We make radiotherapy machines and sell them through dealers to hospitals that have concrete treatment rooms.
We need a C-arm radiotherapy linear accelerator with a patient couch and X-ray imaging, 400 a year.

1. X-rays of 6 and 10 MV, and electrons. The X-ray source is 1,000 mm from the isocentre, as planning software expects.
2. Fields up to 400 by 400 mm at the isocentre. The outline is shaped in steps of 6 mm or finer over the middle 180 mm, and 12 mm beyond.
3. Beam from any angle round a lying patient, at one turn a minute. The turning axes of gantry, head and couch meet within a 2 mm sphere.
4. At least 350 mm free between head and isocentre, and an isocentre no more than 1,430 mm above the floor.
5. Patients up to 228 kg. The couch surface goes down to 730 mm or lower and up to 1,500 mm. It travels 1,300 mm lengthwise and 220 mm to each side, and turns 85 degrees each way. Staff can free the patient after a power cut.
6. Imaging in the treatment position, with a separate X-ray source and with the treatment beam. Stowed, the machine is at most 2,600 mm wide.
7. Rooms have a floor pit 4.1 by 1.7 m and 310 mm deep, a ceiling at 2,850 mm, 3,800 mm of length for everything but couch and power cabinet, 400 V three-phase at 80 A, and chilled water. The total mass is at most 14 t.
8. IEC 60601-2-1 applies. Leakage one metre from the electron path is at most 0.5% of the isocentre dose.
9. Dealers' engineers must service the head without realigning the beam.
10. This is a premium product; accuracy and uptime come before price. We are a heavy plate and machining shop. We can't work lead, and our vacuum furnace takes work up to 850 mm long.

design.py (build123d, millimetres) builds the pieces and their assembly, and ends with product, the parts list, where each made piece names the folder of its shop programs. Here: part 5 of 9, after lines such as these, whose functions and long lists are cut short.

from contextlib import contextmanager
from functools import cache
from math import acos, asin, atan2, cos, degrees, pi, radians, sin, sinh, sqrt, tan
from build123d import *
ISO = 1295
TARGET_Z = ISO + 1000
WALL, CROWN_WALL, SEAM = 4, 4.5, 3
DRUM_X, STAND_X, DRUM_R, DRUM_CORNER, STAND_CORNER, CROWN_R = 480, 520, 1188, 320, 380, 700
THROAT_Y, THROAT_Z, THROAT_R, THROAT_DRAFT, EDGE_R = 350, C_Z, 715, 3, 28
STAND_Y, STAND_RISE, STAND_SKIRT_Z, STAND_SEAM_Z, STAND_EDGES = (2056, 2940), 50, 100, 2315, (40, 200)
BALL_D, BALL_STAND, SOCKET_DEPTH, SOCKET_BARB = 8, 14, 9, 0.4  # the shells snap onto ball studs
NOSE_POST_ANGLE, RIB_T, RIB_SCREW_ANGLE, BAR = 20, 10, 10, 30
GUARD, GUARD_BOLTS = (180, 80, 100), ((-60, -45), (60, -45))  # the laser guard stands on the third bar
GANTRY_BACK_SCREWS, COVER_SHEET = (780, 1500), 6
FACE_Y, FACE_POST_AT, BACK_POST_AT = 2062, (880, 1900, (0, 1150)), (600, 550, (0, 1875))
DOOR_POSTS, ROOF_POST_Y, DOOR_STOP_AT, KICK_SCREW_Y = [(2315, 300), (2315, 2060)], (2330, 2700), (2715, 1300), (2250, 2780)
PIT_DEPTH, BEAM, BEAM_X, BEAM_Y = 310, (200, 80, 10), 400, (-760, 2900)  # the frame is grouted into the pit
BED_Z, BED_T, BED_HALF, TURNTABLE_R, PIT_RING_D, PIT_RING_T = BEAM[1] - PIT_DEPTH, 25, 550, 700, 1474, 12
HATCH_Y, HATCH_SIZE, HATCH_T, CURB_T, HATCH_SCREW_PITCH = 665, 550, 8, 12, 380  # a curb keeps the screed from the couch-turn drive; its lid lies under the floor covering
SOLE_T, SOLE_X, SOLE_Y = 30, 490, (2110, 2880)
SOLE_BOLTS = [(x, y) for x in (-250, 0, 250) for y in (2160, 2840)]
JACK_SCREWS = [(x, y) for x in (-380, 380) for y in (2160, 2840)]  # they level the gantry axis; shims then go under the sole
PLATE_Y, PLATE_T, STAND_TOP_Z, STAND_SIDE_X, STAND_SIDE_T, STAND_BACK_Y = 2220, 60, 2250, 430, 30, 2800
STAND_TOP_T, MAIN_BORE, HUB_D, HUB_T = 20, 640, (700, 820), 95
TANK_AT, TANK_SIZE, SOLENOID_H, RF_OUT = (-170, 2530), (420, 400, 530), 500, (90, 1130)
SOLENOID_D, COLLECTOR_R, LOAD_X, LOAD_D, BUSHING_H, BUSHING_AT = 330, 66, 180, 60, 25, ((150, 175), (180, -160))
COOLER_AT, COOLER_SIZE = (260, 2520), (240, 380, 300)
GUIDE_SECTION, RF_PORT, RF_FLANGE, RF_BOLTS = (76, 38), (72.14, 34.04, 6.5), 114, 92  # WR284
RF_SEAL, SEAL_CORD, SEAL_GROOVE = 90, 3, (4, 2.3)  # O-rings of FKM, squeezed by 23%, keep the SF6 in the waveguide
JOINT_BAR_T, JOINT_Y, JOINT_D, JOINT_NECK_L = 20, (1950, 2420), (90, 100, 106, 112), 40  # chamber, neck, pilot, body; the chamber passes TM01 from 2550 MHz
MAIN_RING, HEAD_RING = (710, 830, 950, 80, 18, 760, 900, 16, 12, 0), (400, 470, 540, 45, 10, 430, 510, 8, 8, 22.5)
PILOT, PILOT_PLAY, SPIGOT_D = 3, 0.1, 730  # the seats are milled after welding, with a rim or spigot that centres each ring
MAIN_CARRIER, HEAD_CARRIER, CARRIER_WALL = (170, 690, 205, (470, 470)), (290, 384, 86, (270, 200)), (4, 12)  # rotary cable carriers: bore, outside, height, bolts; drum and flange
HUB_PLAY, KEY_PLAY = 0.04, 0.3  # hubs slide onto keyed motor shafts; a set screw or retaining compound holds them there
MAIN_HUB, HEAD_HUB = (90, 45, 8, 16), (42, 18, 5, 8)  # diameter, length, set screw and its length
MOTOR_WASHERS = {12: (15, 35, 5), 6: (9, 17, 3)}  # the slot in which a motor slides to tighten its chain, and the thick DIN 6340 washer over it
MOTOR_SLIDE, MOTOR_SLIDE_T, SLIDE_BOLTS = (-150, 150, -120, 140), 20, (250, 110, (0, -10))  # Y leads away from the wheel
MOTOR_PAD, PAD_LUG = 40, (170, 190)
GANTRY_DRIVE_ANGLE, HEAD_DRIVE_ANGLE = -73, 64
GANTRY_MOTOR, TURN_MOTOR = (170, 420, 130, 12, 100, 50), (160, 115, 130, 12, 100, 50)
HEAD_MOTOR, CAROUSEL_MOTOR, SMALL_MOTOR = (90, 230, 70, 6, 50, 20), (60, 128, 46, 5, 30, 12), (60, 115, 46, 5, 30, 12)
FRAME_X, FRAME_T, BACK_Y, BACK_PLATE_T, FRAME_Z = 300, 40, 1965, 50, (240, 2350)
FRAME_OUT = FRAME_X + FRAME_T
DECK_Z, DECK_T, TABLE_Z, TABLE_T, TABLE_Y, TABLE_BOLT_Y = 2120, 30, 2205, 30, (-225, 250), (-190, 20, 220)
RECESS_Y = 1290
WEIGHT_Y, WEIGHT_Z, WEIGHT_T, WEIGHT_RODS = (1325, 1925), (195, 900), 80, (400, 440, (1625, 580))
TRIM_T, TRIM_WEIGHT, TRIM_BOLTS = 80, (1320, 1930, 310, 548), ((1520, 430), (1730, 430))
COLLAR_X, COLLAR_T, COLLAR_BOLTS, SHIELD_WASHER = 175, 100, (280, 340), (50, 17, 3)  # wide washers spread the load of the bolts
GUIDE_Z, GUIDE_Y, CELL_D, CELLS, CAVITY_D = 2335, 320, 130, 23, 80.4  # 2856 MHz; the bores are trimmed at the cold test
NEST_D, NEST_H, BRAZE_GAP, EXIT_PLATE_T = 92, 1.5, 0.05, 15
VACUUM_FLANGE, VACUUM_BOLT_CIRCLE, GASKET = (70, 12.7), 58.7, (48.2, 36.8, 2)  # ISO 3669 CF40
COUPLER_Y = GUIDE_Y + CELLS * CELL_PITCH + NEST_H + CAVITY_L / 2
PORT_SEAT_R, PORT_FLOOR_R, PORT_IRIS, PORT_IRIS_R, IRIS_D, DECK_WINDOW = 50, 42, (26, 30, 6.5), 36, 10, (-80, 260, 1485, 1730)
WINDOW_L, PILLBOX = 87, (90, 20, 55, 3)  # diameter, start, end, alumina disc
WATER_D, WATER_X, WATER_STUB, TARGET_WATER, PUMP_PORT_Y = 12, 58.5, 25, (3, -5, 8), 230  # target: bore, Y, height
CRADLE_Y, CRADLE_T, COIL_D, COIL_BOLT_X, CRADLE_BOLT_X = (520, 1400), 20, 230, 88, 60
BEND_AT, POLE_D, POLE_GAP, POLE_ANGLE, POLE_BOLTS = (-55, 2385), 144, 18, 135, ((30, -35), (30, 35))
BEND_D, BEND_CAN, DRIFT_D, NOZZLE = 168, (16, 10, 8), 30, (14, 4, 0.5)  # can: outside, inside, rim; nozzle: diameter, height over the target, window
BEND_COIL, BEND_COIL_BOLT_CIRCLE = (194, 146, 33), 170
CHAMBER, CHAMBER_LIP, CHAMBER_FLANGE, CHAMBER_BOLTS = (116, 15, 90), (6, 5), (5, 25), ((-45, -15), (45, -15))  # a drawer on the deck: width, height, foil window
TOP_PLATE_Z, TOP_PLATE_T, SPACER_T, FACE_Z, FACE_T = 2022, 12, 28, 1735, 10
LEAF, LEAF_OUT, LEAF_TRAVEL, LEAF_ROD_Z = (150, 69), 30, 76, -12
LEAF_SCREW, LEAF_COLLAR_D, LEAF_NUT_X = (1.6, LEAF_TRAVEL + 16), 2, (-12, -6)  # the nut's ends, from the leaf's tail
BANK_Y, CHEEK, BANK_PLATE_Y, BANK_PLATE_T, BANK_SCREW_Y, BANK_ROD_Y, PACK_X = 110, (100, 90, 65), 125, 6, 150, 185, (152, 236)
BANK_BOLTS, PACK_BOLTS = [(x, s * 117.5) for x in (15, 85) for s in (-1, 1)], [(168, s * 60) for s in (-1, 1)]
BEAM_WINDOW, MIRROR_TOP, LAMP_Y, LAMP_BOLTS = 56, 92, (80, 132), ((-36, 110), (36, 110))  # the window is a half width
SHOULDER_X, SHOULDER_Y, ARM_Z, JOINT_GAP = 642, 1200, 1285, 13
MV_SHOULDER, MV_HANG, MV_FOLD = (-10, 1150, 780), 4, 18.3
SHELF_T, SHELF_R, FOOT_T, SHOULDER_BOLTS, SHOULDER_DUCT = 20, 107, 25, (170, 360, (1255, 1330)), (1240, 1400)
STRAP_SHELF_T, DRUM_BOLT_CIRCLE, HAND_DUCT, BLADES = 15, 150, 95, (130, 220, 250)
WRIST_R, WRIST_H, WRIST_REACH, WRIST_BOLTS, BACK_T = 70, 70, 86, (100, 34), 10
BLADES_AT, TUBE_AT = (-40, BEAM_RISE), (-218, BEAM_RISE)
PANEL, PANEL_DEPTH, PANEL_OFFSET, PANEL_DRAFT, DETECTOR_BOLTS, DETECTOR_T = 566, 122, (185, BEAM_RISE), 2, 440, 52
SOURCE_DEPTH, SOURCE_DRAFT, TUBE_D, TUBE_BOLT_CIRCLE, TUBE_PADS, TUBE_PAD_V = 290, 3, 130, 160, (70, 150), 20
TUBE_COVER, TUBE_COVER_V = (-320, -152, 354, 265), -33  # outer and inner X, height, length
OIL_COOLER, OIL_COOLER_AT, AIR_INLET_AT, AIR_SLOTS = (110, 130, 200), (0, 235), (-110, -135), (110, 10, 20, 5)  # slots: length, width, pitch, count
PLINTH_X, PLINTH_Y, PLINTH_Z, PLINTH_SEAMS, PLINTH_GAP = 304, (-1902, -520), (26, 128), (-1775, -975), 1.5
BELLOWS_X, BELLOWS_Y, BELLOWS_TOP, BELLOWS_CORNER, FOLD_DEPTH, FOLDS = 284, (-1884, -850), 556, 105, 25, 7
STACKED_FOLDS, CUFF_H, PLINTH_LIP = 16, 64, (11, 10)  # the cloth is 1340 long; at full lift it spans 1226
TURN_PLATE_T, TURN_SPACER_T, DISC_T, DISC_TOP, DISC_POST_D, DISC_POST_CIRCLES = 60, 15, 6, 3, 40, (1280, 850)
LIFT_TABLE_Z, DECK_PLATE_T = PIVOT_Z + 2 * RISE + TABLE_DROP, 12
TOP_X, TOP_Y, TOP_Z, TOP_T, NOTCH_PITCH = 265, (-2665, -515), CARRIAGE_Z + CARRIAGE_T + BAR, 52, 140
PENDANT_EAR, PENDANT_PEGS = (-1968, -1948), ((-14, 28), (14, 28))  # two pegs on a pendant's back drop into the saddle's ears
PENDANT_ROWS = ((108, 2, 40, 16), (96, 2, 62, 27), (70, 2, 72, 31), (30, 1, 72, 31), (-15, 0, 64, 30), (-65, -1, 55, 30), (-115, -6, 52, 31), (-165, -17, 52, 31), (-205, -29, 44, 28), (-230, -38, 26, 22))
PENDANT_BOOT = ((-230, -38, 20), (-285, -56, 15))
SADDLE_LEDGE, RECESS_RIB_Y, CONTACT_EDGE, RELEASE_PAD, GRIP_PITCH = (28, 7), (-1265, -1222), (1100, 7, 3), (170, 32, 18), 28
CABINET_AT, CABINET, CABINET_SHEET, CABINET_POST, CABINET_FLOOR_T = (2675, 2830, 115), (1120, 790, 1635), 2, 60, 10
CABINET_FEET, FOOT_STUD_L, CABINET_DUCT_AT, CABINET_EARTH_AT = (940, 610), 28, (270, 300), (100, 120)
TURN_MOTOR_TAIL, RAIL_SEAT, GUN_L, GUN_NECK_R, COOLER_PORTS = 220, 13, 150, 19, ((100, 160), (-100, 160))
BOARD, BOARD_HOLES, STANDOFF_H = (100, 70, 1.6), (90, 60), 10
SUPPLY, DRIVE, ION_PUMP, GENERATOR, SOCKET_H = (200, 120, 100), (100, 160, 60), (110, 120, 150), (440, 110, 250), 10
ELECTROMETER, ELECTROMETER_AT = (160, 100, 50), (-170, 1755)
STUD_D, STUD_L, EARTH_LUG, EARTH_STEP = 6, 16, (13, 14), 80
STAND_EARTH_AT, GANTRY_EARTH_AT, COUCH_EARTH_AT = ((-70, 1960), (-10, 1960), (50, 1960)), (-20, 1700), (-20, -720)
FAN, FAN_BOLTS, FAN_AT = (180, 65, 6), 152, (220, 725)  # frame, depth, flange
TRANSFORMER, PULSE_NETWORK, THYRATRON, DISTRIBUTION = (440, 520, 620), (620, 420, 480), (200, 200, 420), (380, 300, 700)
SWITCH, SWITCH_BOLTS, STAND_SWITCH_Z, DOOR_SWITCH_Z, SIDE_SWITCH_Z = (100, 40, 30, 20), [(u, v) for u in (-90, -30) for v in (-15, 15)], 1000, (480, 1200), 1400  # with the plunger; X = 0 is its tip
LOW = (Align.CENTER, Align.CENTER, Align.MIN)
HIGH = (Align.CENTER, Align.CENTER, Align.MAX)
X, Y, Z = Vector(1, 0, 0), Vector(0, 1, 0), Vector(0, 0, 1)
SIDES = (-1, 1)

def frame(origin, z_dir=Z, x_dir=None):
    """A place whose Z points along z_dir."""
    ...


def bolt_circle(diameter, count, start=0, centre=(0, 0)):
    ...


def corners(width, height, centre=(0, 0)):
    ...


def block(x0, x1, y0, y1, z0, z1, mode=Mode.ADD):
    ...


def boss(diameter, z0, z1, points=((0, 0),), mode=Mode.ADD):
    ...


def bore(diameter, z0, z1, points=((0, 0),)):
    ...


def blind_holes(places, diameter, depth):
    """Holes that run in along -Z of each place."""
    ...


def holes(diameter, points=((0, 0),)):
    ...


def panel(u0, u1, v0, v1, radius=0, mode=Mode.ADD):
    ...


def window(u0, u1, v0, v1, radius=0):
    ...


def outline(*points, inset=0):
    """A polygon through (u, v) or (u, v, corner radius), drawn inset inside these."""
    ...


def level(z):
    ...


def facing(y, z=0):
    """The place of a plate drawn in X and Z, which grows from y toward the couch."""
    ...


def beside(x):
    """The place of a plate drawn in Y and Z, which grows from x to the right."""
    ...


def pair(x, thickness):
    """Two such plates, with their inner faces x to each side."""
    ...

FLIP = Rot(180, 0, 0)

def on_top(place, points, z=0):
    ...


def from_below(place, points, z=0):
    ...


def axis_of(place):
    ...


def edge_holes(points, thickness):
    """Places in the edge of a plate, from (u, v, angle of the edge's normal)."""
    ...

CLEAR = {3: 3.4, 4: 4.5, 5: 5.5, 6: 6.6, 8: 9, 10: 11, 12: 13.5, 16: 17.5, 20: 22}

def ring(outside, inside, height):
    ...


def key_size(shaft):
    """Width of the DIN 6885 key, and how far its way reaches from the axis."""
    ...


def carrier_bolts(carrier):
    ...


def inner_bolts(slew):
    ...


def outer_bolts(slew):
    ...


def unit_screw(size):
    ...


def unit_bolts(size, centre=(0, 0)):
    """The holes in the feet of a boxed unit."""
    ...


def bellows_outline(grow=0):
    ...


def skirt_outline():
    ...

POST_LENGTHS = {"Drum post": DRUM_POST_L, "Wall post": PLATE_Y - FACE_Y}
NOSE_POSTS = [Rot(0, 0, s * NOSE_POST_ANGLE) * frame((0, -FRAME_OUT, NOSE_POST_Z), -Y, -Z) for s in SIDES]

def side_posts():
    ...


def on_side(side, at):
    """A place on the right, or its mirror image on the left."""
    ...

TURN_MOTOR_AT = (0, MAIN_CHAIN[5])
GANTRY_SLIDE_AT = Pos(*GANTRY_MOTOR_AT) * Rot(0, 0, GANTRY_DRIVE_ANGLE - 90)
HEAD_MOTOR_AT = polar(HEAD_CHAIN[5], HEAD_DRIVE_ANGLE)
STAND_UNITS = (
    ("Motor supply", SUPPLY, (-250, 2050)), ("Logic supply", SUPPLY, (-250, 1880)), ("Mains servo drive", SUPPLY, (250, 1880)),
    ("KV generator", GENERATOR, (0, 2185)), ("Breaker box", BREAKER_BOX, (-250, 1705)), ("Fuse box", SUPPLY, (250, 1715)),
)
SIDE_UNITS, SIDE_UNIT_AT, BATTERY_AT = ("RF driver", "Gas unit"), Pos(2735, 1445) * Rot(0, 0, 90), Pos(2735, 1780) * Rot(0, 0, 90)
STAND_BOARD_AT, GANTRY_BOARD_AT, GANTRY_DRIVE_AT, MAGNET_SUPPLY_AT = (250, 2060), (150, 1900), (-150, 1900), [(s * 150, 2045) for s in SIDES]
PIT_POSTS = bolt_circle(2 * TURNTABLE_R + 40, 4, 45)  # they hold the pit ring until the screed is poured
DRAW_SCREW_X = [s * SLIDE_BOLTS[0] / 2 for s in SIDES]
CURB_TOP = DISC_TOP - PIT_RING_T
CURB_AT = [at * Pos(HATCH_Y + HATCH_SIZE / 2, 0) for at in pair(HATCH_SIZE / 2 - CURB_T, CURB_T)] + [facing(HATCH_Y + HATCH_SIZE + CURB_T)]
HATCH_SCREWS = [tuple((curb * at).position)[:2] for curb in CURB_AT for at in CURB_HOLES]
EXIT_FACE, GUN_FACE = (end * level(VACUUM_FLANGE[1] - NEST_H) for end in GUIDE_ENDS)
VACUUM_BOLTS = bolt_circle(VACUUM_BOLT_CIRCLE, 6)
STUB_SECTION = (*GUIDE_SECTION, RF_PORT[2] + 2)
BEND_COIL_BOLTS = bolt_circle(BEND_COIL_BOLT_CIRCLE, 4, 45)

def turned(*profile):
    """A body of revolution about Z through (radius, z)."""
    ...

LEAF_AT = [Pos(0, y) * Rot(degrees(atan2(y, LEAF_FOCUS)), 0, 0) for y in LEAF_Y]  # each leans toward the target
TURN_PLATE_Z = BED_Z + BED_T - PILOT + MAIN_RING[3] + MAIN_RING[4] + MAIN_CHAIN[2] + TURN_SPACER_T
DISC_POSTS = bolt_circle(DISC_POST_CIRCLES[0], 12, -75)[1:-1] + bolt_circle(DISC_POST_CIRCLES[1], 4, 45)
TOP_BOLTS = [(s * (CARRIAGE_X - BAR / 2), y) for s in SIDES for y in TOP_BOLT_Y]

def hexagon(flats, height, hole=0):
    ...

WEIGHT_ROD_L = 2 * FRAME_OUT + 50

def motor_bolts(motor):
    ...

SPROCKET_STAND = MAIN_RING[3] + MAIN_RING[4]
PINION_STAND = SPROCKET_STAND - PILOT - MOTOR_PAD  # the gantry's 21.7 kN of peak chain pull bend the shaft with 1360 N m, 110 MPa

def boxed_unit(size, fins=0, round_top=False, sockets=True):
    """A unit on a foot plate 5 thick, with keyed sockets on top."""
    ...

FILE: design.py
def make_pulse_network():
    length, width, height = PULSE_NETWORK
    with BuildPart() as part:
        add(boxed_unit((length, width, height - 160), sockets=False))
        boss(90, 10, height, [(k * 140 - 210, s * 100) for k in range(4) for s in SIDES])
    return part.part


def make_cooling_unit():
    with BuildPart() as part:
        add(boxed_unit(COOLER_SIZE, sockets=False))
        boss(30, 10, COOLER_SIZE[2] + 20, COOLER_PORTS)
    return part.part


def make_blade_collimator():
    return boxed_unit(BLADES)


def make_oil_cooler():
    """Its fan draws air through the fins and blows it out through the foot."""
    with BuildPart() as part:
        add(boxed_unit(OIL_COOLER, 9))
        add(ring(OIL_COOLER[1] - 14, 40, 38), mode=Mode.SUBTRACT)
    return part.part


SOLENOID_BOLTS, KLYSTRON_BOLTS = bolt_circle(370, 4, 45), bolt_circle(170, 2, 90)


def make_pulse_tank():
    with BuildPart() as part:
        add(boxed_unit(TANK_SIZE, sockets=False))
        blind_holes(on_top(Pos(), SOLENOID_BOLTS, TANK_SIZE[2]), 10, 25)
        blind_holes([level(TANK_SIZE[2])], 112, 160)
        boss(40, 10, TANK_SIZE[2] + BUSHING_H, BUSHING_AT)
    return part.part


def make_klystron_solenoid():
    with BuildPart() as part:
        boss(396, 0, 15)
        boss(SOLENOID_D, 0, SOLENOID_H)
        bore(111, 0, SOLENOID_H)
        bore(CLEAR[10], 0, 15, SOLENOID_BOLTS)
        blind_holes(on_top(Pos(), KLYSTRON_BOLTS, SOLENOID_H), 8, 20)
    return part.part


KLYSTRON_AT = Pos(*TANK_AT, SOLE_T + TANK_SIZE[2] + SOLENOID_H)
KLYSTRON_PORT = frame((RF_OUT[0], 0, RF_OUT[1] - KLYSTRON_AT.position.Z), X, Y)
RF_HOLES = corners(RF_BOLTS, RF_BOLTS)
JOINT_PORTS = [frame((0, y, ISO), s * Y, X) for s, y in zip(SIDES, JOINT_Y)]
COUPLER_PORT = frame((0, COUPLER_Y, GUIDE_Z - PORT_SEAT_R - WINDOW_L), -Z, X)


def rf_flange(place, hole):
    """A square WR284 flange, behind Z = 0 of its place."""
    with Locations(place):
        Box(RF_FLANGE, RF_FLANGE, 12, align=HIGH)
    blind_holes(on_top(place, RF_HOLES), hole, 12)


def seal_grooves(size, *places):
    groove = ring(size + 2 * SEAL_GROOVE[0], size, SEAL_GROOVE[1])
    add([at * groove for at in places], mode=Mode.SUBTRACT)


def o_ring(size):
    with BuildPart() as part:
        Torus((size + SEAL_CORD) / 2, SEAL_CORD / 2)
    return part.part


def make_waveguide_seal():
    return o_ring(RF_SEAL)


def make_klystron():
    with BuildPart() as part:
        add(turned((0, -SOLENOID_H - 150), (55, -SOLENOID_H - 150), (55, 0), (98, 0), (98, 10), (55, 10), (55, 160), (COLLECTOR_R, 170), (COLLECTOR_R, 400), (30, 430), (0, 430)))
        with Locations(KLYSTRON_PORT):
            Box(*GUIDE_SECTION, 50, align=HIGH)
        rf_flange(KLYSTRON_PORT, 6)
        bore(CLEAR[8], 0, 10, KLYSTRON_BOLTS)
    return part.part


def waveguide(path, broad, wall=0):
    """Straight runs with square corners; broad names the axis of each run's broad wall."""
    halves = [[GUIDE_SECTION[axis != name] / 2 - wall for axis in "XYZ"] for name in broad]
    for a, b, before, half, after in zip(path, path[1:], [(0, 0, 0)] + halves, halves, halves[1:] + [(0, 0, 0)]):
        ends = []
        for k in range(3):
            way = (b[k] > a[k]) - (b[k] < a[k])
            ends += [a[k] - way * before[k], b[k] + way * after[k]] if way else [a[k] - half[k], a[k] + half[k]]
        block(*ends, mode=Mode.SUBTRACT if wall else Mode.ADD)


def flexible_run(start, folds):
    """Corrugations along Z of a place whose X is the broad wall; they take up the frames' tolerances."""
    with Locations(*[start * level(10 * k) for k in range(folds)]):
        Box(GUIDE_SECTION[0] + 8, GUIDE_SECTION[1] + 8, 5)


def make_stand_waveguide():
    """From the klystron through circulator and water load to the rotary joint."""
    x, y, z = (KLYSTRON_AT * KLYSTRON_PORT).position
    path = [(x, y, z), (260, y, z), (260, y, ISO), (0, y, ISO), (0, JOINT_Y[1], ISO)]
    with BuildPart() as part:
        waveguide(path, "YYYX")
        flexible_run(frame((x + 70, y, z), X, Y), 12)
        flexible_run(frame((90, y, ISO), X, Y), 12)
        block(LOAD_X - 50, LOAD_X + 50, y - 45, y + 45, z - 50, z + 50)
        boss(LOAD_D, z - 260, z, [(LOAD_X, y)])
        rf_flange(KLYSTRON_AT * KLYSTRON_PORT * FLIP, CLEAR[6])
        rf_flange(JOINT_PORTS[1] * FLIP, CLEAR[6])
        waveguide(path, "YYYX", 2)
        seal_grooves(RF_SEAL, KLYSTRON_AT * KLYSTRON_PORT, JOINT_PORTS[1])
    return part.part


def make_gantry_waveguide():
    _, y, z = COUPLER_PORT.position
    path = [(0, JOINT_Y[0], ISO), (0, y, ISO), (0, y, z)]
    with BuildPart() as part:
        waveguide(path, "XX")
        flexible_run(frame((0, y + 70, ISO), Y, X), 15)
        flexible_run(frame((0, y, ISO + 70), Z, X), 15)
        rf_flange(JOINT_PORTS[0] * FLIP, CLEAR[6])
        rf_flange(COUPLER_PORT * FLIP, CLEAR[6])
        waveguide(path, "XX", 2)
        seal_grooves(RF_SEAL, JOINT_PORTS[0], COUPLER_PORT)
    return part.part


def make_rf_window():
    """Its alumina disc parts the guide's vacuum from the SF6; the stub begins at Z = 0."""
    diameter, start, end, disc = PILLBOX
    with BuildPart() as part:
        with BuildSketch():
            RectangleRounded(*STUB_SECTION)
        extrude(amount=WINDOW_L)
        boss(diameter, start, end)
        rf_flange(level(WINDOW_L), 6)
        with BuildSketch():
            RectangleRounded(*RF_PORT)
        extrude(amount=WINDOW_L, mode=Mode.SUBTRACT)
        bore(diameter - 6, start + 3, end - 3)
        boss(diameter, (start + end - disc) / 2, (start + end + disc) / 2)
    return part.part


JOINT_SEAT = frame((0, PLATE_Y + PLATE_T + JOINT_BAR_T, ISO), Y, X)


def make_rotary_joint():
    """A WR284 port at each end of a round chamber; its mode launchers and choke are left undrawn"""
    (chamber, neck, pilot, body), length = JOINT_D, JOINT_Y[1] - JOINT_SEAT.position.Y
    with BuildPart() as part:
        boss(body, 0, length)
        boss(pilot, -PILOT, 0)
        rf_flange(FLIP, CLEAR[6])
        rf_flange(level(length), 6)
        bore(neck + 0.1, -PILOT, JOINT_NECK_L)
        bore(chamber, 0, length - 12)
        waveguide([(0, 0, 0), (0, 0, length)], "X", 2)
    return part.part


def make_rotary_joint_rotor():
    """It reaches through the cable carrier."""
    path = [(0, 0, JOINT_Y[0] - JOINT_SEAT.position.Y), (0, 0, 0)]
    with BuildPart() as part:
        boss(JOINT_D[1], -JOINT_NECK_L, JOINT_NECK_L)
        waveguide(path, "X")
        rf_flange(Pos(path[0]) * FLIP, 6)
        bore(JOINT_D[0], 6 - JOINT_NECK_L, JOINT_NECK_L)
        waveguide(path, "X", 2)
    return part.part


COIL_L = CRADLE_Y[1] - CRADLE_T - CRADLE_Y[0]
COIL_BOLTS = [(s * COIL_BOLT_X, 0) for s in SIDES]
COIL_HOLES = on_top(Pos(), COIL_BOLTS, COIL_L) + from_below(Pos(), COIL_BOLTS)


def make_focus_coil():
    with BuildPart() as part:
        add(ring(COIL_D, CELL_D + 2, COIL_L))
        blind_holes(COIL_HOLES, 8, 20)
    return part.part


def vacuum_flange(face, hole):
    """Behind Z = 0 of its place; the knife edge that bites the gasket is left undrawn"""
    with Locations(face):
        Cylinder((VACUUM_FLANGE[0] - BRAZE_GAP) / 2, VACUUM_FLANGE[1], align=HIGH)
    blind_holes([face], GASKET[0] + 0.1, GASKET[2] / 2)
    blind_holes([face], IRIS_D, VACUUM_FLANGE[1])
    blind_holes(on_top(face, VACUUM_BOLTS), hole, VACUUM_FLANGE[1])


def make_vacuum_flange():
    with BuildPart() as part:
        vacuum_flange(Pos(), 6)
    return part.part


def make_copper_gasket():
    return ring(*GASKET)


def make_electron_gun():
    with BuildPart() as part:
        add(turned((5, 2), (GUN_NECK_R, 2), (GUN_NECK_R, 70), (44, 70), (44, 130), (30, 130), (30, GUN_L), (0, GUN_L), (0, 60), (5, 60)))
        vacuum_flange(FLIP, CLEAR[6])
    return part.part


def make_bend_chamber():
    """Drift tube, flat vacuum can and the nozzle with its window over the target; the stub on top is pinched off after the bake."""
    y, (outside, inside, rim), (nozzle, lift, foil) = EXIT_FACE.position.Y, BEND_CAN, NOZZLE
    with BuildPart() as part:
        with Locations(frame((0, *BEND_AT), X)):
            Cylinder(BEND_D / 2, outside)
        boss(IRIS_D, GUIDE_Z, GUIDE_Z + 40, [(0, PUMP_PORT_Y)])
        boss(nozzle, TARGET_Z + lift, GUIDE_Z)
        with Locations(EXIT_FACE):
            Cylinder(DRIFT_D / 2, y + nozzle, align=LOW)
            Cylinder(inside / 2 - 0.5, y - BEND_AT[0], align=LOW, mode=Mode.SUBTRACT)
        with Locations(frame((0, *BEND_AT), X)):
            Cylinder(BEND_D / 2 - rim, inside, mode=Mode.SUBTRACT)
        bore(inside - 2, TARGET_Z + lift + foil, GUIDE_Z)
        bore(inside - 2, GUIDE_Z - DRIFT_D / 2, GUIDE_Z, [(0, PUMP_PORT_Y)])
        vacuum_flange(EXIT_FACE * FLIP, CLEAR[6])
    return part.part


def make_magnet_coil():
    with BuildPart() as part:
        add(ring(*BEND_COIL))
        bore(6, 0, 14, BEND_COIL_BOLTS)
    return part.part


def make_shield_washer():
    return ring(*SHIELD_WASHER)


CHAMBER_FACE = frame((-FRAME_OUT - CHAMBER_FLANGE[0], 0, 0), -X, -Y)


def make_ion_chamber():
    """On its drawer, whose flange is screwed to the outside of the frame."""
    (width, height, foil), (lip, lip_t), (flange, drop) = CHAMBER, CHAMBER_LIP, CHAMBER_FLANGE
    with BuildPart() as part:
        with BuildSketch() as plan:
            panel(-FRAME_OUT, width / 2 + lip, -width / 2 - lip, width / 2 + lip)
            chamfer(plan.vertices().group_by(Axis.X)[-1], lip - 1)
        extrude(amount=lip_t)
        block(-FRAME_OUT, width / 2, -width / 2, width / 2, 0, height)
        block(-FRAME_OUT - flange, -FRAME_OUT, -width / 2, width / 2, -drop, height)
        bore(foil, 0, 2)
        bore(foil, height - 2, height)
        blind_holes(on_top(CHAMBER_FACE, CHAMBER_BOLTS), CLEAR[5], flange)
    return part.part


LAMP_THROW = TARGET_Z - TOP_PLATE_Z - TOP_PLATE_T - BEAM_WINDOW


def make_field_lamp():
    """The mirror spans the whole field."""
    half, rim = BEAM_WINDOW, BEAM_WINDOW + 7
    with BuildPart() as part:
        with BuildSketch():
            panel(-rim, rim, -rim, rim, 6)
            panel(LAMP_BOLTS[0][0] - 6, LAMP_BOLTS[1][0] + 6, 0, LAMP_Y[1])
            window(-half, half, -half, half)
            holes(CLEAR[5], LAMP_BOLTS)
        extrude(amount=5)
        extrude(Plane.YZ * outline((-half - 2, 0), (-half, 0), (MIRROR_TOP - half, MIRROR_TOP), (MIRROR_TOP - half - 2, MIRROR_TOP)).face(), half - 2, both=True)
        block(-30, 30, *LAMP_Y, 0, half + 27)
        blind_holes([facing(LAMP_Y[0], half)], 50, 2)
    return part.part


PACK_HOLES = on_top(Pos(), PACK_BOLTS, CHEEK[2] / 2) + from_below(Pos(), PACK_BOLTS, -CHEEK[2] / 2)


def make_leaf_motor_pack():
    """Sixty lead screws stand out of it, and turn where they stand; a shoulder and a collar on each end its nut's travel."""
    shoulder, collar = PACK_X[0] - LEAF[0] - LEAF_NUT_X[1], PACK_X[0] - LEAF[0] - LEAF_NUT_X[0] + LEAF_TRAVEL
    with BuildPart() as screw:
        boss(LEAF_SCREW[0], 0, LEAF_SCREW[1])
        for span in ((0, shoulder), (collar, LEAF_SCREW[1])):
            boss(LEAF_COLLAR_D, *span)
    with BuildPart() as part:
        block(*PACK_X, -BANK_Y - 2, BANK_Y + 2, -CHEEK[2] / 2, CHEEK[2] / 2)
        with Locations(*[at * frame((PACK_X[0], 0, LEAF_ROD_Z), -X) for at in LEAF_AT]):
            add(screw.part)
        blind_holes(PACK_HOLES, 5, 12)
    return part.part


def make_leaf_nut():
    """The replaceable T-nut that lies in the leaf's tail, at X = 0."""
    with BuildPart() as part:
        block(*LEAF_NUT_X, -1.05, 1.05, -5.9, 5.9)
        blind_holes([frame((LEAF_NUT_X[1], 0, 0), X)], LEAF_SCREW[0] + 0.1, 6)
    return part.part


def make_laser_guard():
    """Its face follows the back of the throat panel."""
    width, depth, height = GUARD
    with BuildPart() as part:
        block(-width / 2, width / 2, -depth, 10, -height, 0)
        with Locations(beside(0)):
            bore(2 * (THROAT_R + WALL + 0.5), -width, width, [(THROAT_R + WALL, RIB_T / 2)])
        blind_holes(on_top(Pos(), GUARD_BOLTS), 5, 14)
    return part.part


TUBE_PAD_AT = [frame((TUBE_COVER[0] + WALL - TUBE_AT[0], TUBE_PAD_V - TUBE_AT[1], -u), -X) for u in TUBE_PADS]


def make_imaging_tube():
    with BuildPart() as part:
        boss(TUBE_D, -215, 235)
        fillet(part.edges().filter_by(GeomType.CIRCLE), 25)
        boss(TUBE_BOLT_CIRCLE + 24, BACK_T, BACK_T + 10)
        bore(CLEAR[8], BACK_T, BACK_T + 10, bolt_circle(TUBE_BOLT_CIRCLE, 4, 45))
        with Locations(*TUBE_PAD_AT):
            Cylinder(9, 50, align=HIGH)
        blind_holes(TUBE_PAD_AT, 5, 12)
    return part.part


DETECTOR_HOLES = from_below(Pos(), corners(DETECTOR_BOLTS, DETECTOR_BOLTS))


def detector(active):
    with BuildPart() as part:
        with BuildSketch():
            RectangleRounded(DETECTOR_BOLTS + 40, DETECTOR_BOLTS + 40, 15)
        extrude(amount=DETECTOR_T)
        block(-active[0] / 2, active[0] / 2, -active[1] / 2, active[1] / 2, DETECTOR_T - 1, DETECTOR_T, Mode.SUBTRACT)
        blind_holes(DETECTOR_HOLES, 6, 14)
    return part.part


def make_kv_detector():
    return detector((298, 397))


def make_mv_detector():
    return detector((430, 430))


def make_bellows():
    """Its lower folds lie stacked inside the cuff, and open as the lift rises."""
    stack, top = 96, BELLOWS_TOP - PLINTH_Z[1]
    tight, pitch = CUFF_H / STACKED_FOLDS / 2, (top - stack - 12) / FOLDS / 2
    rows = [(0, 4)] + [(3 + k * tight, 4 + FOLD_DEPTH * (k % 2)) for k in range(2 * STACKED_FOLDS + 1)] + [(72, 14), (78, 2), (84, 2), (90, 14)]
    rows += [(stack + k * pitch, FOLD_DEPTH * (k % 2)) for k in range(2 * FOLDS + 1)] + [(top, 10)]

    def section(z, inset):
        return level(z) * outline(*bellows_outline(), inset=inset).face()

    with BuildPart() as part:
        extrude(section(0, 1), CUFF_H, dir=Z)
        extrude(section(2, 3), CUFF_H, dir=Z, mode=Mode.SUBTRACT)
        loft([section(z, inset + 1) for z, inset in rows], ruled=True)
        extrude(level(top - 3) * outline(*skirt_outline(), inset=1).face(), 3, dir=Z)
        loft([section(z, inset + 3) for z, inset in rows], ruled=True, mode=Mode.SUBTRACT)
    return part.part


def make_couch_top():
    y0, y1 = TOP_Y
    with BuildPart() as part:
        section = outline((-TOP_X, TOP_T, 5), (-TOP_X, 22, 20), (-TOP_X + 8, 0, 4), (TOP_X - 8, 0, 4), (TOP_X, 22, 20), (TOP_X, TOP_T, 5))
        extrude(facing(y1) * section.face(), y1 - y0, dir=-Y)
        side = outline((y0, TOP_T, 14), (y0 + 22, -1, 16), (y1 - 330, -1), (y1 - 90, 12, 200), (y1, TOP_T - 14), (y1, TOP_T))
        extrude(Plane.YZ * side.face(), TOP_X + 1, both=True, mode=Mode.INTERSECT)
        plan = [(TOP_X - 25, y0 - 1, 40), (TOP_X + 1, y0 + 150, 200), (TOP_X + 1, y1 + 1, 35)]
        extrude(outline(*plan, *[(-x, y, r) for x, y, r in plan[::-1]]), TOP_T, dir=Z, mode=Mode.INTERSECT)
        bore(24, TOP_T - 14, TOP_T, [(s * TOP_X, y1 - NOTCH_PITCH * (k + 1)) for s in SIDES for k in range(13)])
        block(-TOP_X, TOP_X, y0 + 190, y0 + 192, TOP_T - 2, TOP_T, Mode.SUBTRACT)
        blind_holes(from_below(Pos(), TOP_BOLTS), 8, 24)
    return part.part

def make_pendant():
    """A wide head with the display, and a grip with the keys that curves away to the cord's boot."""
    with BuildPart() as part:
        for z, y, width, thickness in PENDANT_ROWS:
            with BuildSketch(Plane((0, y, z))):
                RectangleRounded(width, thickness, 0.42 * thickness)
        loft()
        for z, y, diameter in PENDANT_BOOT:
            with BuildSketch(Plane((0, y, z))):
                Circle(diameter / 2)
        loft()
        block(-20, 20, -20, -12, 38, 80, Mode.SUBTRACT)
        with Locations(*on_top(facing(-14), [(u, v) for u in (-11, 0, 11) for v in (20, 2, -16, -34, -52)])):
            Cylinder(4, 7)
        block(-20, 20, 10, PENDANT_PEGS[0][1] + 7, 0, 12)
        boss(8, -DECK_PLATE_T - 4, 0, PENDANT_PEGS)
    return part.part


def make_side_keypad():
    with BuildPart() as part:
        with BuildSketch():
            RectangleRounded(370, 52, 6)
        extrude(amount=8)
        boss(20, 0, 12, [(k * 45 - 157.5, 0) for k in range(8)])
    return part.part


def pad(length, width, height):
    with BuildPart() as part:
        with BuildSketch():
            RectangleRounded(length, width, 5)
        extrude(amount=height)
    return part.part


def make_release_pad():
    """While it is pressed, the battery holds the lengthwise brake open, and the top is drawn out by hand."""
    with BuildPart() as part:
        add(pad(*RELEASE_PAD))
        with Locations(*[frame((k * GRIP_PITCH, 0, RELEASE_PAD[2] + 7), Y) for k in range(-2, 3)]):
            Cylinder(11, RELEASE_PAD[1], mode=Mode.SUBTRACT)
    return part.part


def make_position_scale():
    return pad(360, 22, 1.5)


def make_contact_edge():
    """It stops the couch when a hand lies between saddle and skirt."""
    with BuildPart() as part:
        Box(*CONTACT_EDGE, align=LOW)
    return part.part


def make_override_button():
    with BuildPart() as part:
        with BuildSketch():
            SlotOverall(82, 26, rotation=90)
        extrude(amount=4)
    return part.part


def make_ball_stud():
    with BuildPart() as part:
        boss(5, -8, 0)
        with BuildSketch():
            RegularPolygon(4, 6, major_radius=False)
        extrude(amount=3)
        boss(4, 3, BALL_STAND)
        with Locations(level(BALL_STAND)):
            Sphere(BALL_D / 2)
    return part.part


def make_stud_socket():
    """Its foot is bonded to a cover at Z = 0; four fingers close behind the ball."""
    r = BALL_D / 2 + 0.1
    with BuildPart() as part:
        boss(24, 0.08, 2)
        boss(2 * r + 2.4, 2, SOCKET_DEPTH + sqrt(r ** 2 - (BALL_D / 2 - SOCKET_BARB) ** 2))
        with Locations(level(SOCKET_DEPTH)):
            Sphere(r, mode=Mode.SUBTRACT)
        bore(2 * r - 2, 2, SOCKET_DEPTH)
        for width, length in ((1, 12), (12, 1)):
            block(-width / 2, width / 2, -length / 2, length / 2, 2, 2 * SOCKET_DEPTH, Mode.SUBTRACT)
    return part.part


def panel_button(head):
    return turned((0, -40), (11, -40), (11, 0), (15, 0), (15, 10), (head / 2, 10), (head / 2, 18), (head / 2 - 5, 23), (0, 23))


def make_stop_button():
    return panel_button(44)


def make_main_switch():
    with BuildPart() as part:
        add(panel_button(76))
        block(-36, 48, -7, 7, 12, 44)
    return part.part


def make_button_nut():
    return hexagon(27, 5, 22)


def make_cabinet_fan():
    """Its impeller is left undrawn."""
    size, depth, flange = FAN
    with BuildPart() as part:
        add(pad(size, size, flange))
        boss(size - 5, 0, depth)
        bore(size - 13, 0, depth)
        bore(CLEAR[6], 0, flange, corners(FAN_BOLTS, FAN_BOLTS))
        boss(90, 20, depth)
        with Locations(level(depth)), PolarLocations(0, 2, 45, 180):
            Box(size - 9, 10, 6, align=HIGH)
    return part.part


def make_cabinet_foot():
    with BuildPart() as part:
        Box(100, 100, CABINET_AT[2], align=HIGH)
        fillet(part.edges().filter_by(Axis.Z), 8)
        boss(16, 0, FOOT_STUD_L)
    return part.part


# ======== Layout: where each copy stands, what it moves with, what holds it, and when it goes on ========
AT, BODIES, EARTHS, JOINS, JOINTS, COUPLES, DRIVES, STOPS, LOOPS, STEPS = {}, {}, {}, [], [], [], [], [], [], [[]]
ROOM = level(PIT_DEPTH)  # sizes count from the room's floor; the product's zero is the floor of the pit, on which its base frame stands


def in_room(point):
    return list(ROOM.position + point)


def place(name, body, *places):
    """Names the next copies of a piece."""
    first = len(AT.setdefault(name, []))
    AT[name] += places
    copies = [f"{name}-{first + k + 1}" for k in range(len(places))]
    BODIES.setdefault(body, []).extend(copies)
    return copies


def copies_of(lay):
    """Lays out one unit and names its copies."""
    before = {copy for copies in BODIES.values() for copy in copies}
    lay()
    return [copy for copies in BODIES.values() for copy in copies if copy not in before]


def step(copies, *moves):
    """One step of assembly; the moves lead from the copies' place outward."""
    way = {"path": [list(m) for m in moves]} if len(moves) > 1 else {"from": list(moves[0].normalized()), "travel": moves[0].length} if moves else {}
    STEPS[-1].append({"put": copies, **way})


def join(how, copies, *others):
    JOINS.extend([a, b, how] for a in copies for b in others)


def fit(name, body, at, *moves, **joins):
    """Puts one copy on, and joins it: weld=copy, press=copy, ..."""
    copies = place(name, body, at)
    step(copies, *moves)
    for how, others in joins.items():
        join(how, copies, *([others] if isinstance(others, str) else others))
    return copies[0]


def fit_each(name, body, places, travel, *moves, **joins):
    """Puts copies on, each along its own Z; moves lead on from there."""
    ways, copies = {}, place(name, body, *places)
    for copy, at in zip(copies, places):
        ways.setdefault(tuple(round(v, 4) + 0 for v in axis_of(at)), []).append(copy)
    for way, alike in ways.items():
        step(alike, Vector(way) * travel, *moves)
    for how, other in joins.items():
        join(how, copies, other)
    return copies


def screws(kind, size, length, body, places, *moves):
    """Screws in metal are set with thread locker; those of the covers go in dry."""
    return fit_each(f"{kind} screw M{size}x{length}", body, places, length + 2, *moves)


@contextmanager
def built_aside(name, *moves):
    STEPS.append([])
    yield
    steps = STEPS.pop()
    STEPS[-1].append({"group": name, "steps": steps})
    step(["@" + name], *moves)


def joint(name, kind, on, moves, at, limits=None, **more):
    JOINTS.append({"name": name, "type": kind, "on": on, "moves": moves, "at": in_room(at.position), "axis": list(axis_of(at)), **({"range": list(limits)} if limits else {}), **more})


def drive(name, by, rated, peak, speed, brake=True):
    DRIVES.append({"joint": name, "by": by, "rated": rated, "peak": peak, "speed": speed, "brake": brake})


def fit_motor(case, shaft, motor, on, rotor, face, plate, bolt, *moves, nut=(), washer=None):
    """A motor on the near face of a plate, screwed from the far one."""
    parts = place(case, on, face) + place(shaft, rotor, face)
    step(parts + list(nut), *moves)
    seats = [face * at * level(plate) for at in motor_bolts(motor)]
    if washer:
        fit_each(washer, on, seats, 10)
    screws("Cap", motor[3], bolt, on, [at * level(MOTOR_WASHERS[motor[3]][2] if washer else 0) for at in seats])
    return parts


def weld_pads(face, host):
    for x in DRAW_SCREW_X:
        fit("Motor pad", "stand", face * level(-MOTOR_PAD) * beside(x - MOTOR_PAD / 2), axis_of(face) * 50, weld=host)


def fit_sliding_motor(name, motor, rotor, face):
    out, top = axis_of(face), face * level(MOTOR_SLIDE_T)
    with built_aside(name.lower(), Plane(face).y_dir * 20, out * (motor[1] + 100)):
        fit("Motor slide", "stand", face)
        parts = fit_motor(name, name + " shaft", motor, "stand", rotor, face, MOTOR_SLIDE_T, 45, out * -100)
    fit_each("Large washer", "stand", on_top(top, corners(*SLIDE_BOLTS)), 10)
    screws("Cap", 12, 45, "stand", on_top(top, corners(*SLIDE_BOLTS), MOTOR_WASHERS[12][2]))
    screws("Cap", 10, 65, "stand", [face * at for at in edge_holes([(x, PAD_LUG[1], 90) for x in DRAW_SCREW_X], MOTOR_SLIDE_T)])
    return parts


def chain_drive(name, on, motor, face, pinion, pinion_at, wheel, chain, chain_at, *moves, screw_way=()):
    rotor = name + " pinion"
    shaft, (_, length, *set_screw) = (HEAD_MOTOR[5], HEAD_HUB) if pinion == "Head pinion" else (GANTRY_MOTOR[5], MAIN_HUB)
    small = fit(pinion, rotor, pinion_at, *(moves or [axis_of(face) * (length + 25)]))
    screws("Set", *set_screw, rotor, [pinion_at * frame((key_size(shaft)[1] - KEY_PLAY + set_screw[1], 0, -length / 2), X)], *screw_way)
    band = place(chain, on, chain_at)
    STEPS[-1].append({"put": band, "in_place": "wound"})  # laid round its wheels and closed with a connecting link
    joint(rotor, "hinge", on, rotor, face)
    COUPLES.append({"follows": rotor, "drive": name, "between": [small, wheel], "belt": band[0]})


def screw_drive(name, on, motor, nut, face, lead, limits):
    joint(name + " screw", "hinge", on, name + " screw", face)
    COUPLES.append({"follows": name + " screw", "drive": name, "ratio": 360 / lead, "between": [motor[1], nut], "unit": True})
    STOPS.extend({"joint": name, "at": end, "between": [nut, motor[1]]} for end in limits)


def fit_unit(name, size, body, at, *moves):
    copy = fit(name, body, at, *(moves or [axis_of(at) * 30]))
    screws("Cap", *unit_screw(size), body, on_top(at, unit_bolts(size), 5), *moves)
    return copy


def fit_board(body, at):
    fit_each("Board standoff", body, on_top(at, corners(*BOARD_HOLES)), 10)
    fit("Node board", body, at * level(STANDOFF_H), axis_of(at) * 20)
    screws("Cap", 3, 6, body, on_top(at, corners(*BOARD_HOLES), STANDOFF_H + BOARD[2]))


def fit_lug(name, body, at, *moves):
    fit_each("Earth lug", body, [at], 20, *moves)
    EARTHS[name] = at * Pos(EARTH_LUG[0], 0, EARTH_LUG[1])


def fit_earth(name, body, at, *moves):
    """An earth lead's lug under a screw of its own, on a spot that is masked from the paint."""
    fit_lug(name, body, at, *moves)
    screws("Cap", STUD_D, 10, body, [at * level(1)], *moves)


def fit_sealed(name, body, at, seal, faces, *moves):
    """A unit with an O-ring in the groove of each flange."""
    with built_aside(name.lower(), *moves):
        fit(name, body, at)
        fit_each(seal, body, [face * level(SEAL_GROOVE[1] / 2) for face in faces], -10)


def fit_grommets(hole, plate, body, places, host):
    fit_each(f"Grommet {hole}x{plate}", body, places, plate + 5, snap=host)


def fit_keepers(name, washer, body, ends, *moves):
    """A washer and a screw on each end of a shaft."""
    fit_each(name, body, ends, 10, *moves)
    screws("Cap", 8, 16, body, [at * level(washer[2]) for at in ends], *moves)


def fit_main_ring(seat, rotor):
    step(place("Main outer ring", "stand", seat) + place("Main inner ring", rotor, seat), axis_of(seat) * 200)
    screws("Cap", 16, 80, "stand", on_top(seat, outer_bolts(MAIN_RING), MAIN_RING[3] - 20))
    return fit("Main sprocket", rotor, seat * level(SPROCKET_STAND), axis_of(seat) * 200)


def fit_button(name, at, sheet, body="stand"):
    fit(name, body, at, axis_of(at) * 50)
    fit("Button nut", body, at * level(-sheet) * FLIP, axis_of(at) * -50)


def fit_door_switch(at, bolts):
    fit_each("Door switch", "stand", [at], 20)
    screws("Cap", 5, 40, "stand", on_top(at, bolts, SWITCH[2]))


def cover_screws(body, places):
    screws("Button", 5, 12, body, places)


def flush_screws(body, places, size=5, length=12):
    """Countersunk, with heads painted like the covers."""
    screws("White", size, length, body, places)


def snap_cover(name, at, ends, sockets, *moves):
    """Ball studs are screwed into the ends of the posts; the cover snaps onto them with the sockets that are bonded inside it."""
    studs = fit_each("Ball stud", "gantry", ends, 12)
    with built_aside(f"{name.lower()} {len(AT.get(name, [])) + 1}", *moves):
        shell = fit(name, "gantry", at)
        for socket, stud in zip(fit_each("Stud socket", "gantry", sockets, 10, glue=shell), studs):
            join("snap", [socket], stud)
    return shell


def snap_side_cover(name, s, posts, at=Pos()):
    ends = [on_side(s, foot * level(POST_LENGTHS[kind])) for kind, foot, _ in posts]
    return snap_cover(name, at, ends, [on_side(s, socket) for *_, socket in posts], s * X * 300)


OUT_OF_THROAT = Y * -3000
GANTRY_MOTOR_FACE = facing(PLATE_Y - MOTOR_PAD) * GANTRY_SLIDE_AT
TURN_MOTOR_FACE = Pos(*TURN_MOTOR_AT, BED_Z + BED_T + MOTOR_PAD)
HEAD_MOTOR_FACE = Pos(*HEAD_MOTOR_AT, DECK_Z + DECK_T) * FLIP


def lay_base():
    """The welded frame in the floor pit, with the turntable."""
    beam_z, bed_top = BED_Z - BEAM[1] / 2, BED_Z + BED_T
    bed = fit("Turntable bed", "stand", level(BED_Z))
    beams = [fit("Base beam", "stand", facing(BEAM_Y[1]) * Pos(s * BEAM_X, beam_z), s * X * 500, weld=bed) for s in SIDES]
    for y, s in zip(BEAM_Y, SIDES):
        fit("Base tie", "stand", beside(BEAM[0] / 2 - BEAM_X) * Pos(y - s * 110 - (s > 0) * 700, beam_z), s * Y * 1000, weld=beams)
    risers = [fit("Stand riser", "stand", facing(SOLE_Y[1]) * Pos(s * BEAM_X, (BED_Z - SOLE_T) / 2), Z * 100, weld=beam) for s, beam in zip(SIDES, beams)]
    fit("Stand bed", "stand", level(-SOLE_T), Z * 100, weld=risers)
    posts = fit_each("Pit post", "stand", on_top(level(bed_top), PIT_POSTS), 50, weld=bed)
    weld_pads(TURN_MOTOR_FACE, bed)
    curbs = [fit("Hatch curb", "stand", at, Z * 50, weld=bed) for at in CURB_AT[:2]]
    fit("Hatch curb", "stand", CURB_AT[2], Y * 50, weld=[bed, *curbs])
    fit("Pit ring", "stand", level(CURB_TOP), Z * 50, weld=posts)
    motor = fit_sliding_motor("Turn motor", TURN_MOTOR, "couch turn pinion", TURN_MOTOR_FACE)
    wheel = fit_main_ring(level(bed_top - PILOT), "turntable")
    chain_z = level(bed_top - PILOT + SPROCKET_STAND)
    joint("couch turn", "hinge", "stand", "turntable", level(bed_top), (-95, 95))
    chain_drive("couch turn", "stand", motor, TURN_MOTOR_FACE, "Main pinion", chain_z * Pos(*TURN_MOTOR_AT), wheel, "Main chain", chain_z * Rot(0, 0, 90), screw_way=(X * 50, Z * 200))
    drive("couch turn", motor, 1500, 3000, 3)
    top = TURN_PLATE_Z + TURN_PLATE_T
    with built_aside("turn plate", Z * 100):
        plate = fit("Turn plate", "turntable", level(TURN_PLATE_Z))
        fit("Turn spacer", "turntable", level(TURN_PLATE_Z) * FLIP, Z * -50, weld=plate)
        fit("Couch riser", "turntable", level(top), Z * 50, weld=plate)
        fit_each("Disc post", "turntable", on_top(level(top), DISC_POSTS), 30, weld=plate)
    screws("Cap", 16, 120, "turntable", on_top(level(top), inner_bolts(MAIN_RING)))
    fit("Turntable disc", "turntable", level(DISC_TOP - DISC_T), Z * 50)
    screws("Sunk", 5, 16, "turntable", on_top(level(DISC_TOP), DISC_POSTS))
    fit("Floor hatch", "stand", level(CURB_TOP), Z * 50)
    screws("Sunk", 5, 16, "stand", on_top(level(CURB_TOP), HATCH_SCREWS, HATCH_T))


STAND_BAR_Y = STAND_Y[1] - 8 - (PLATE_Y - FACE_Y)


def lay_stand():
    with built_aside("stand frame", Z * 100):
        sole = fit("Stand sole", "stand", Pos())
        front = fit("Stand front plate", "stand", facing(PLATE_Y + PLATE_T), Z * 50, weld=sole)
        fit("Joint bar", "stand", facing(JOINT_SEAT.position.Y, ISO), Y * 50, weld=front)
        weld_pads(GANTRY_MOTOR_FACE, front)
        sides = [fit("Stand side plate", "stand", at, Z * 50, weld=[sole, front]) for at in pair(STAND_SIDE_X, STAND_SIDE_T)]
        roof = fit("Stand top plate", "stand", level(STAND_TOP_Z), Z * 50, weld=[front, *sides])
        for _, z in corners(*BACK_POST_AT)[:2]:
            bar = fit("Stand bar", "stand", frame((0, STAND_BAR_Y, z), Y, X), Y * 100, weld=sides)
            fit_each("Wall post", "stand", [frame((s * BACK_POST_AT[0] / 2, STAND_BAR_Y, z), Y) for s in SIDES], 50, weld=bar)
        fit_each("Wall post", "stand", on_top(facing(PLATE_Y), corners(*FACE_POST_AT)), 50, weld=front)
        fit_each("Roof post", "stand", [Pos(0, y, STAND_TOP_Z + STAND_TOP_T) for y in ROOF_POST_Y], 50, weld=roof)
        for s, side in zip(SIDES, sides):
            fit_each("Door post", "stand", [frame((s * (STAND_SIDE_X + STAND_SIDE_T), *p), s * X) for p in DOOR_POSTS], 50, weld=side)
    screws("Cap", 16, 40, "stand", on_top(level(40), JACK_SCREWS))
    screws("Cap", 20, 60, "stand", on_top(level(SOLE_T), SOLE_BOLTS))
    motor = fit_sliding_motor("Gantry motor", GANTRY_MOTOR, "gantry pinion", GANTRY_MOTOR_FACE)
    seat = facing(PLATE_Y + PILOT, ISO)
    wheel = fit_main_ring(seat, "gantry")
    joint("gantry", "hinge", "stand", "gantry", seat * FLIP, (-185, 185))
    chain_drive("gantry", "stand", motor, GANTRY_MOTOR_FACE, "Main pinion", GANTRY_MOTOR_FACE * level(PINION_STAND), wheel, "Main chain", seat * level(SPROCKET_STAND) * Rot(0, 0, GANTRY_DRIVE_ANGLE))
    drive("gantry", motor, 6000, 10000, 6)
    rear = facing(PLATE_Y + PLATE_T)
    for name, size, at in STAND_UNITS:
        fit_unit(name, size, "stand", rear * Pos(*at) * FLIP, *((Y * 130, Z * -200, Y * 800) if size is GENERATOR else ()))
    for name, at in zip(("supply", "to gantry", "to couch"), from_below(rear, STAND_EARTH_AT)):
        fit_earth(name, "stand", at)
    fit_board("stand", rear * Pos(*STAND_BOARD_AT) * FLIP)
    step(place("Rotary joint", "stand", JOINT_SEAT) + place("Rotary joint rotor", "gantry", JOINT_SEAT), Y * (JOINT_NECK_L + 5), X * 150, Y * 1000)
    for s, points in zip(SIDES, (RF_HOLES[:2], RF_HOLES[2:])):
        screws("Cap", 6, 25, "stand", on_top(JOINT_SEAT, points, 12), s * X * 60, Y * 800)
    step(place("Main carrier", "stand", facing(PLATE_Y, ISO)) + place("Main carrier rotor", "gantry", facing(PLATE_Y, ISO)), Y * -400)
    screws("Cap", 6, 70, "stand", from_below(rear * Pos(0, ISO), carrier_bolts(MAIN_CARRIER)))
    fit_unit("Cooling unit", COOLER_SIZE, "stand", Pos(*COOLER_AT, SOLE_T), Z * 30, Y * 700)
    with built_aside("klystron", Z * 30, Y * 700):
        fit("Pulse tank", "stand", Pos(*TANK_AT, SOLE_T))
        fit("Klystron solenoid", "stand", KLYSTRON_AT * level(-SOLENOID_H), Z * 50)
        screws("Cap", 10, 35, "stand", on_top(KLYSTRON_AT, SOLENOID_BOLTS, 15 - SOLENOID_H))
        fit("Klystron", "stand", KLYSTRON_AT, Z * 700)
        screws("Cap", 8, 25, "stand", on_top(KLYSTRON_AT, KLYSTRON_BOLTS, 10))
    screws("Cap", 8, 16, "stand", on_top(level(SOLE_T + 5), unit_bolts(TANK_SIZE, TANK_AT)), Z * 50, Y * 700)
    fit_sealed("Stand waveguide", "stand", Pos(), "Waveguide seal", [KLYSTRON_AT * KLYSTRON_PORT, JOINT_PORTS[1]], X * 2 + Y * 2, Y * 600)
    screws("Cap", 6, 20, "stand", on_top(KLYSTRON_AT * KLYSTRON_PORT, RF_HOLES, 12) + on_top(JOINT_PORTS[1], RF_HOLES, 12))
    for s, name in zip(SIDES, SIDE_UNITS):
        fit_unit(name, SUPPLY, "stand", beside(s * STAND_SIDE_X) * SIDE_UNIT_AT * (FLIP if s > 0 else Pos()))
        fit_door_switch(frame((s * (STAND_X - WALL), PLATE_Y, STAND_SWITCH_Z), -Y, s * X), SWITCH_BOLTS[:2])
    fit_unit("Couch battery", SUPPLY, "stand", beside(STAND_SIDE_X) * BATTERY_AT * FLIP)
    fit("Stand face", "stand", facing(FACE_Y), Y * -400)
    cover_screws("stand", on_top(facing(FACE_Y), corners(*FACE_POST_AT), COVER_SHEET))


def lay_gantry():
    back_at = facing(BACK_Y + BACK_PLATE_T)
    with built_aside("gantry frame", Y * -250):
        back = fit("Gantry back plate", "gantry", back_at)
        fit("Gantry hub", "gantry", back_at * Pos(0, ISO) * FLIP, Y * 50, weld=back)
        sides = [fit("Gantry side plate", "gantry", at, Y * -50, weld=back) for at in pair(FRAME_X, FRAME_T)]
        deck = fit("Gantry deck", "gantry", level(DECK_Z), Z * 400, weld=[back, *sides])
        nose = fit("Nose bar", "gantry", level(DECK_Z + DECK_T), Z * 300, weld=deck)
        wall = fit("Recess wall", "gantry", facing(RECESS_Y + SHELF_T), Y * -600, weld=sides)
        fit("Imager bracket", "gantry", beside(MV_SHOULDER[0] + JOINT_GAP), Y * -600, weld=wall)
        fit_each("Flank post", "gantry", NOSE_POSTS, 50, weld=nose)
        for s, side in zip(SIDES, sides):
            for name in POST_LENGTHS:
                fit_each(name, "gantry", [on_side(s, foot) for kind, foot, _ in side_posts() if kind == name], 50, weld=side)
        fit("Gantry back cover", "gantry", facing(BACK_Y + BACK_PLATE_T + COVER_SHEET, ISO), Y * 150)
        cover_screws("gantry", from_below(back_at, corners(*GANTRY_BACK_SCREWS, (0, ISO)), -COVER_SHEET))
    screws("Cap", 16, 200, "gantry", on_top(facing(BACK_Y, ISO), inner_bolts(MAIN_RING)), Z * 100, OUT_OF_THROAT)
    screws("Cap", 6, 60, "gantry", on_top(facing(BACK_Y, ISO), carrier_bolts(MAIN_CARRIER)))
    for x in range(-FRAME_X, FRAME_X, WEIGHT_T):
        fit("Counterweight slab" if x + WEIGHT_T < FRAME_X else "Counterweight packer", "gantry", beside(x), Z * 870, Y * -1000)
    rods = corners(*WEIGHT_RODS)
    fit_each("Weight rod", "gantry", on_top(beside(WEIGHT_ROD_L / 2), rods), WEIGHT_ROD_L)
    fit_each("Weight nut", "gantry", [frame((s * FRAME_OUT, *p), s * X) for s in SIDES for p in rods], 40)
    for s, at in zip(SIDES, pair(FRAME_OUT, TRIM_T)):
        fit("Trim weight", "gantry", at, s * X * 200)
        screws("Cap", 16, 110, "gantry", [frame((s * (FRAME_OUT + TRIM_T), *p), s * X) for p in TRIM_BOLTS])
    fit_unit("Axis servo drive", DRIVE, "gantry", facing(BACK_Y) * Pos(*GANTRY_DRIVE_AT))
    fit_unit("Electrometer", ELECTROMETER, "gantry", facing(BACK_Y) * Pos(*ELECTROMETER_AT))
    for at in MAGNET_SUPPLY_AT:
        fit_unit("Magnet supply", SUPPLY, "gantry", facing(BACK_Y) * Pos(*at))
    fit_board("gantry", facing(BACK_Y) * Pos(*GANTRY_BOARD_AT))
    fit_earth("gantry", "gantry", facing(BACK_Y) * Pos(*GANTRY_EARTH_AT))
    fit_sealed("Gantry waveguide", "gantry", Pos(), "Waveguide seal", [JOINT_PORTS[0], COUPLER_PORT], Y * -2 + Z * -2, Z * -180, OUT_OF_THROAT)
    screws("Cap", 6, 20, "gantry", on_top(JOINT_PORTS[0], RF_HOLES, 12))
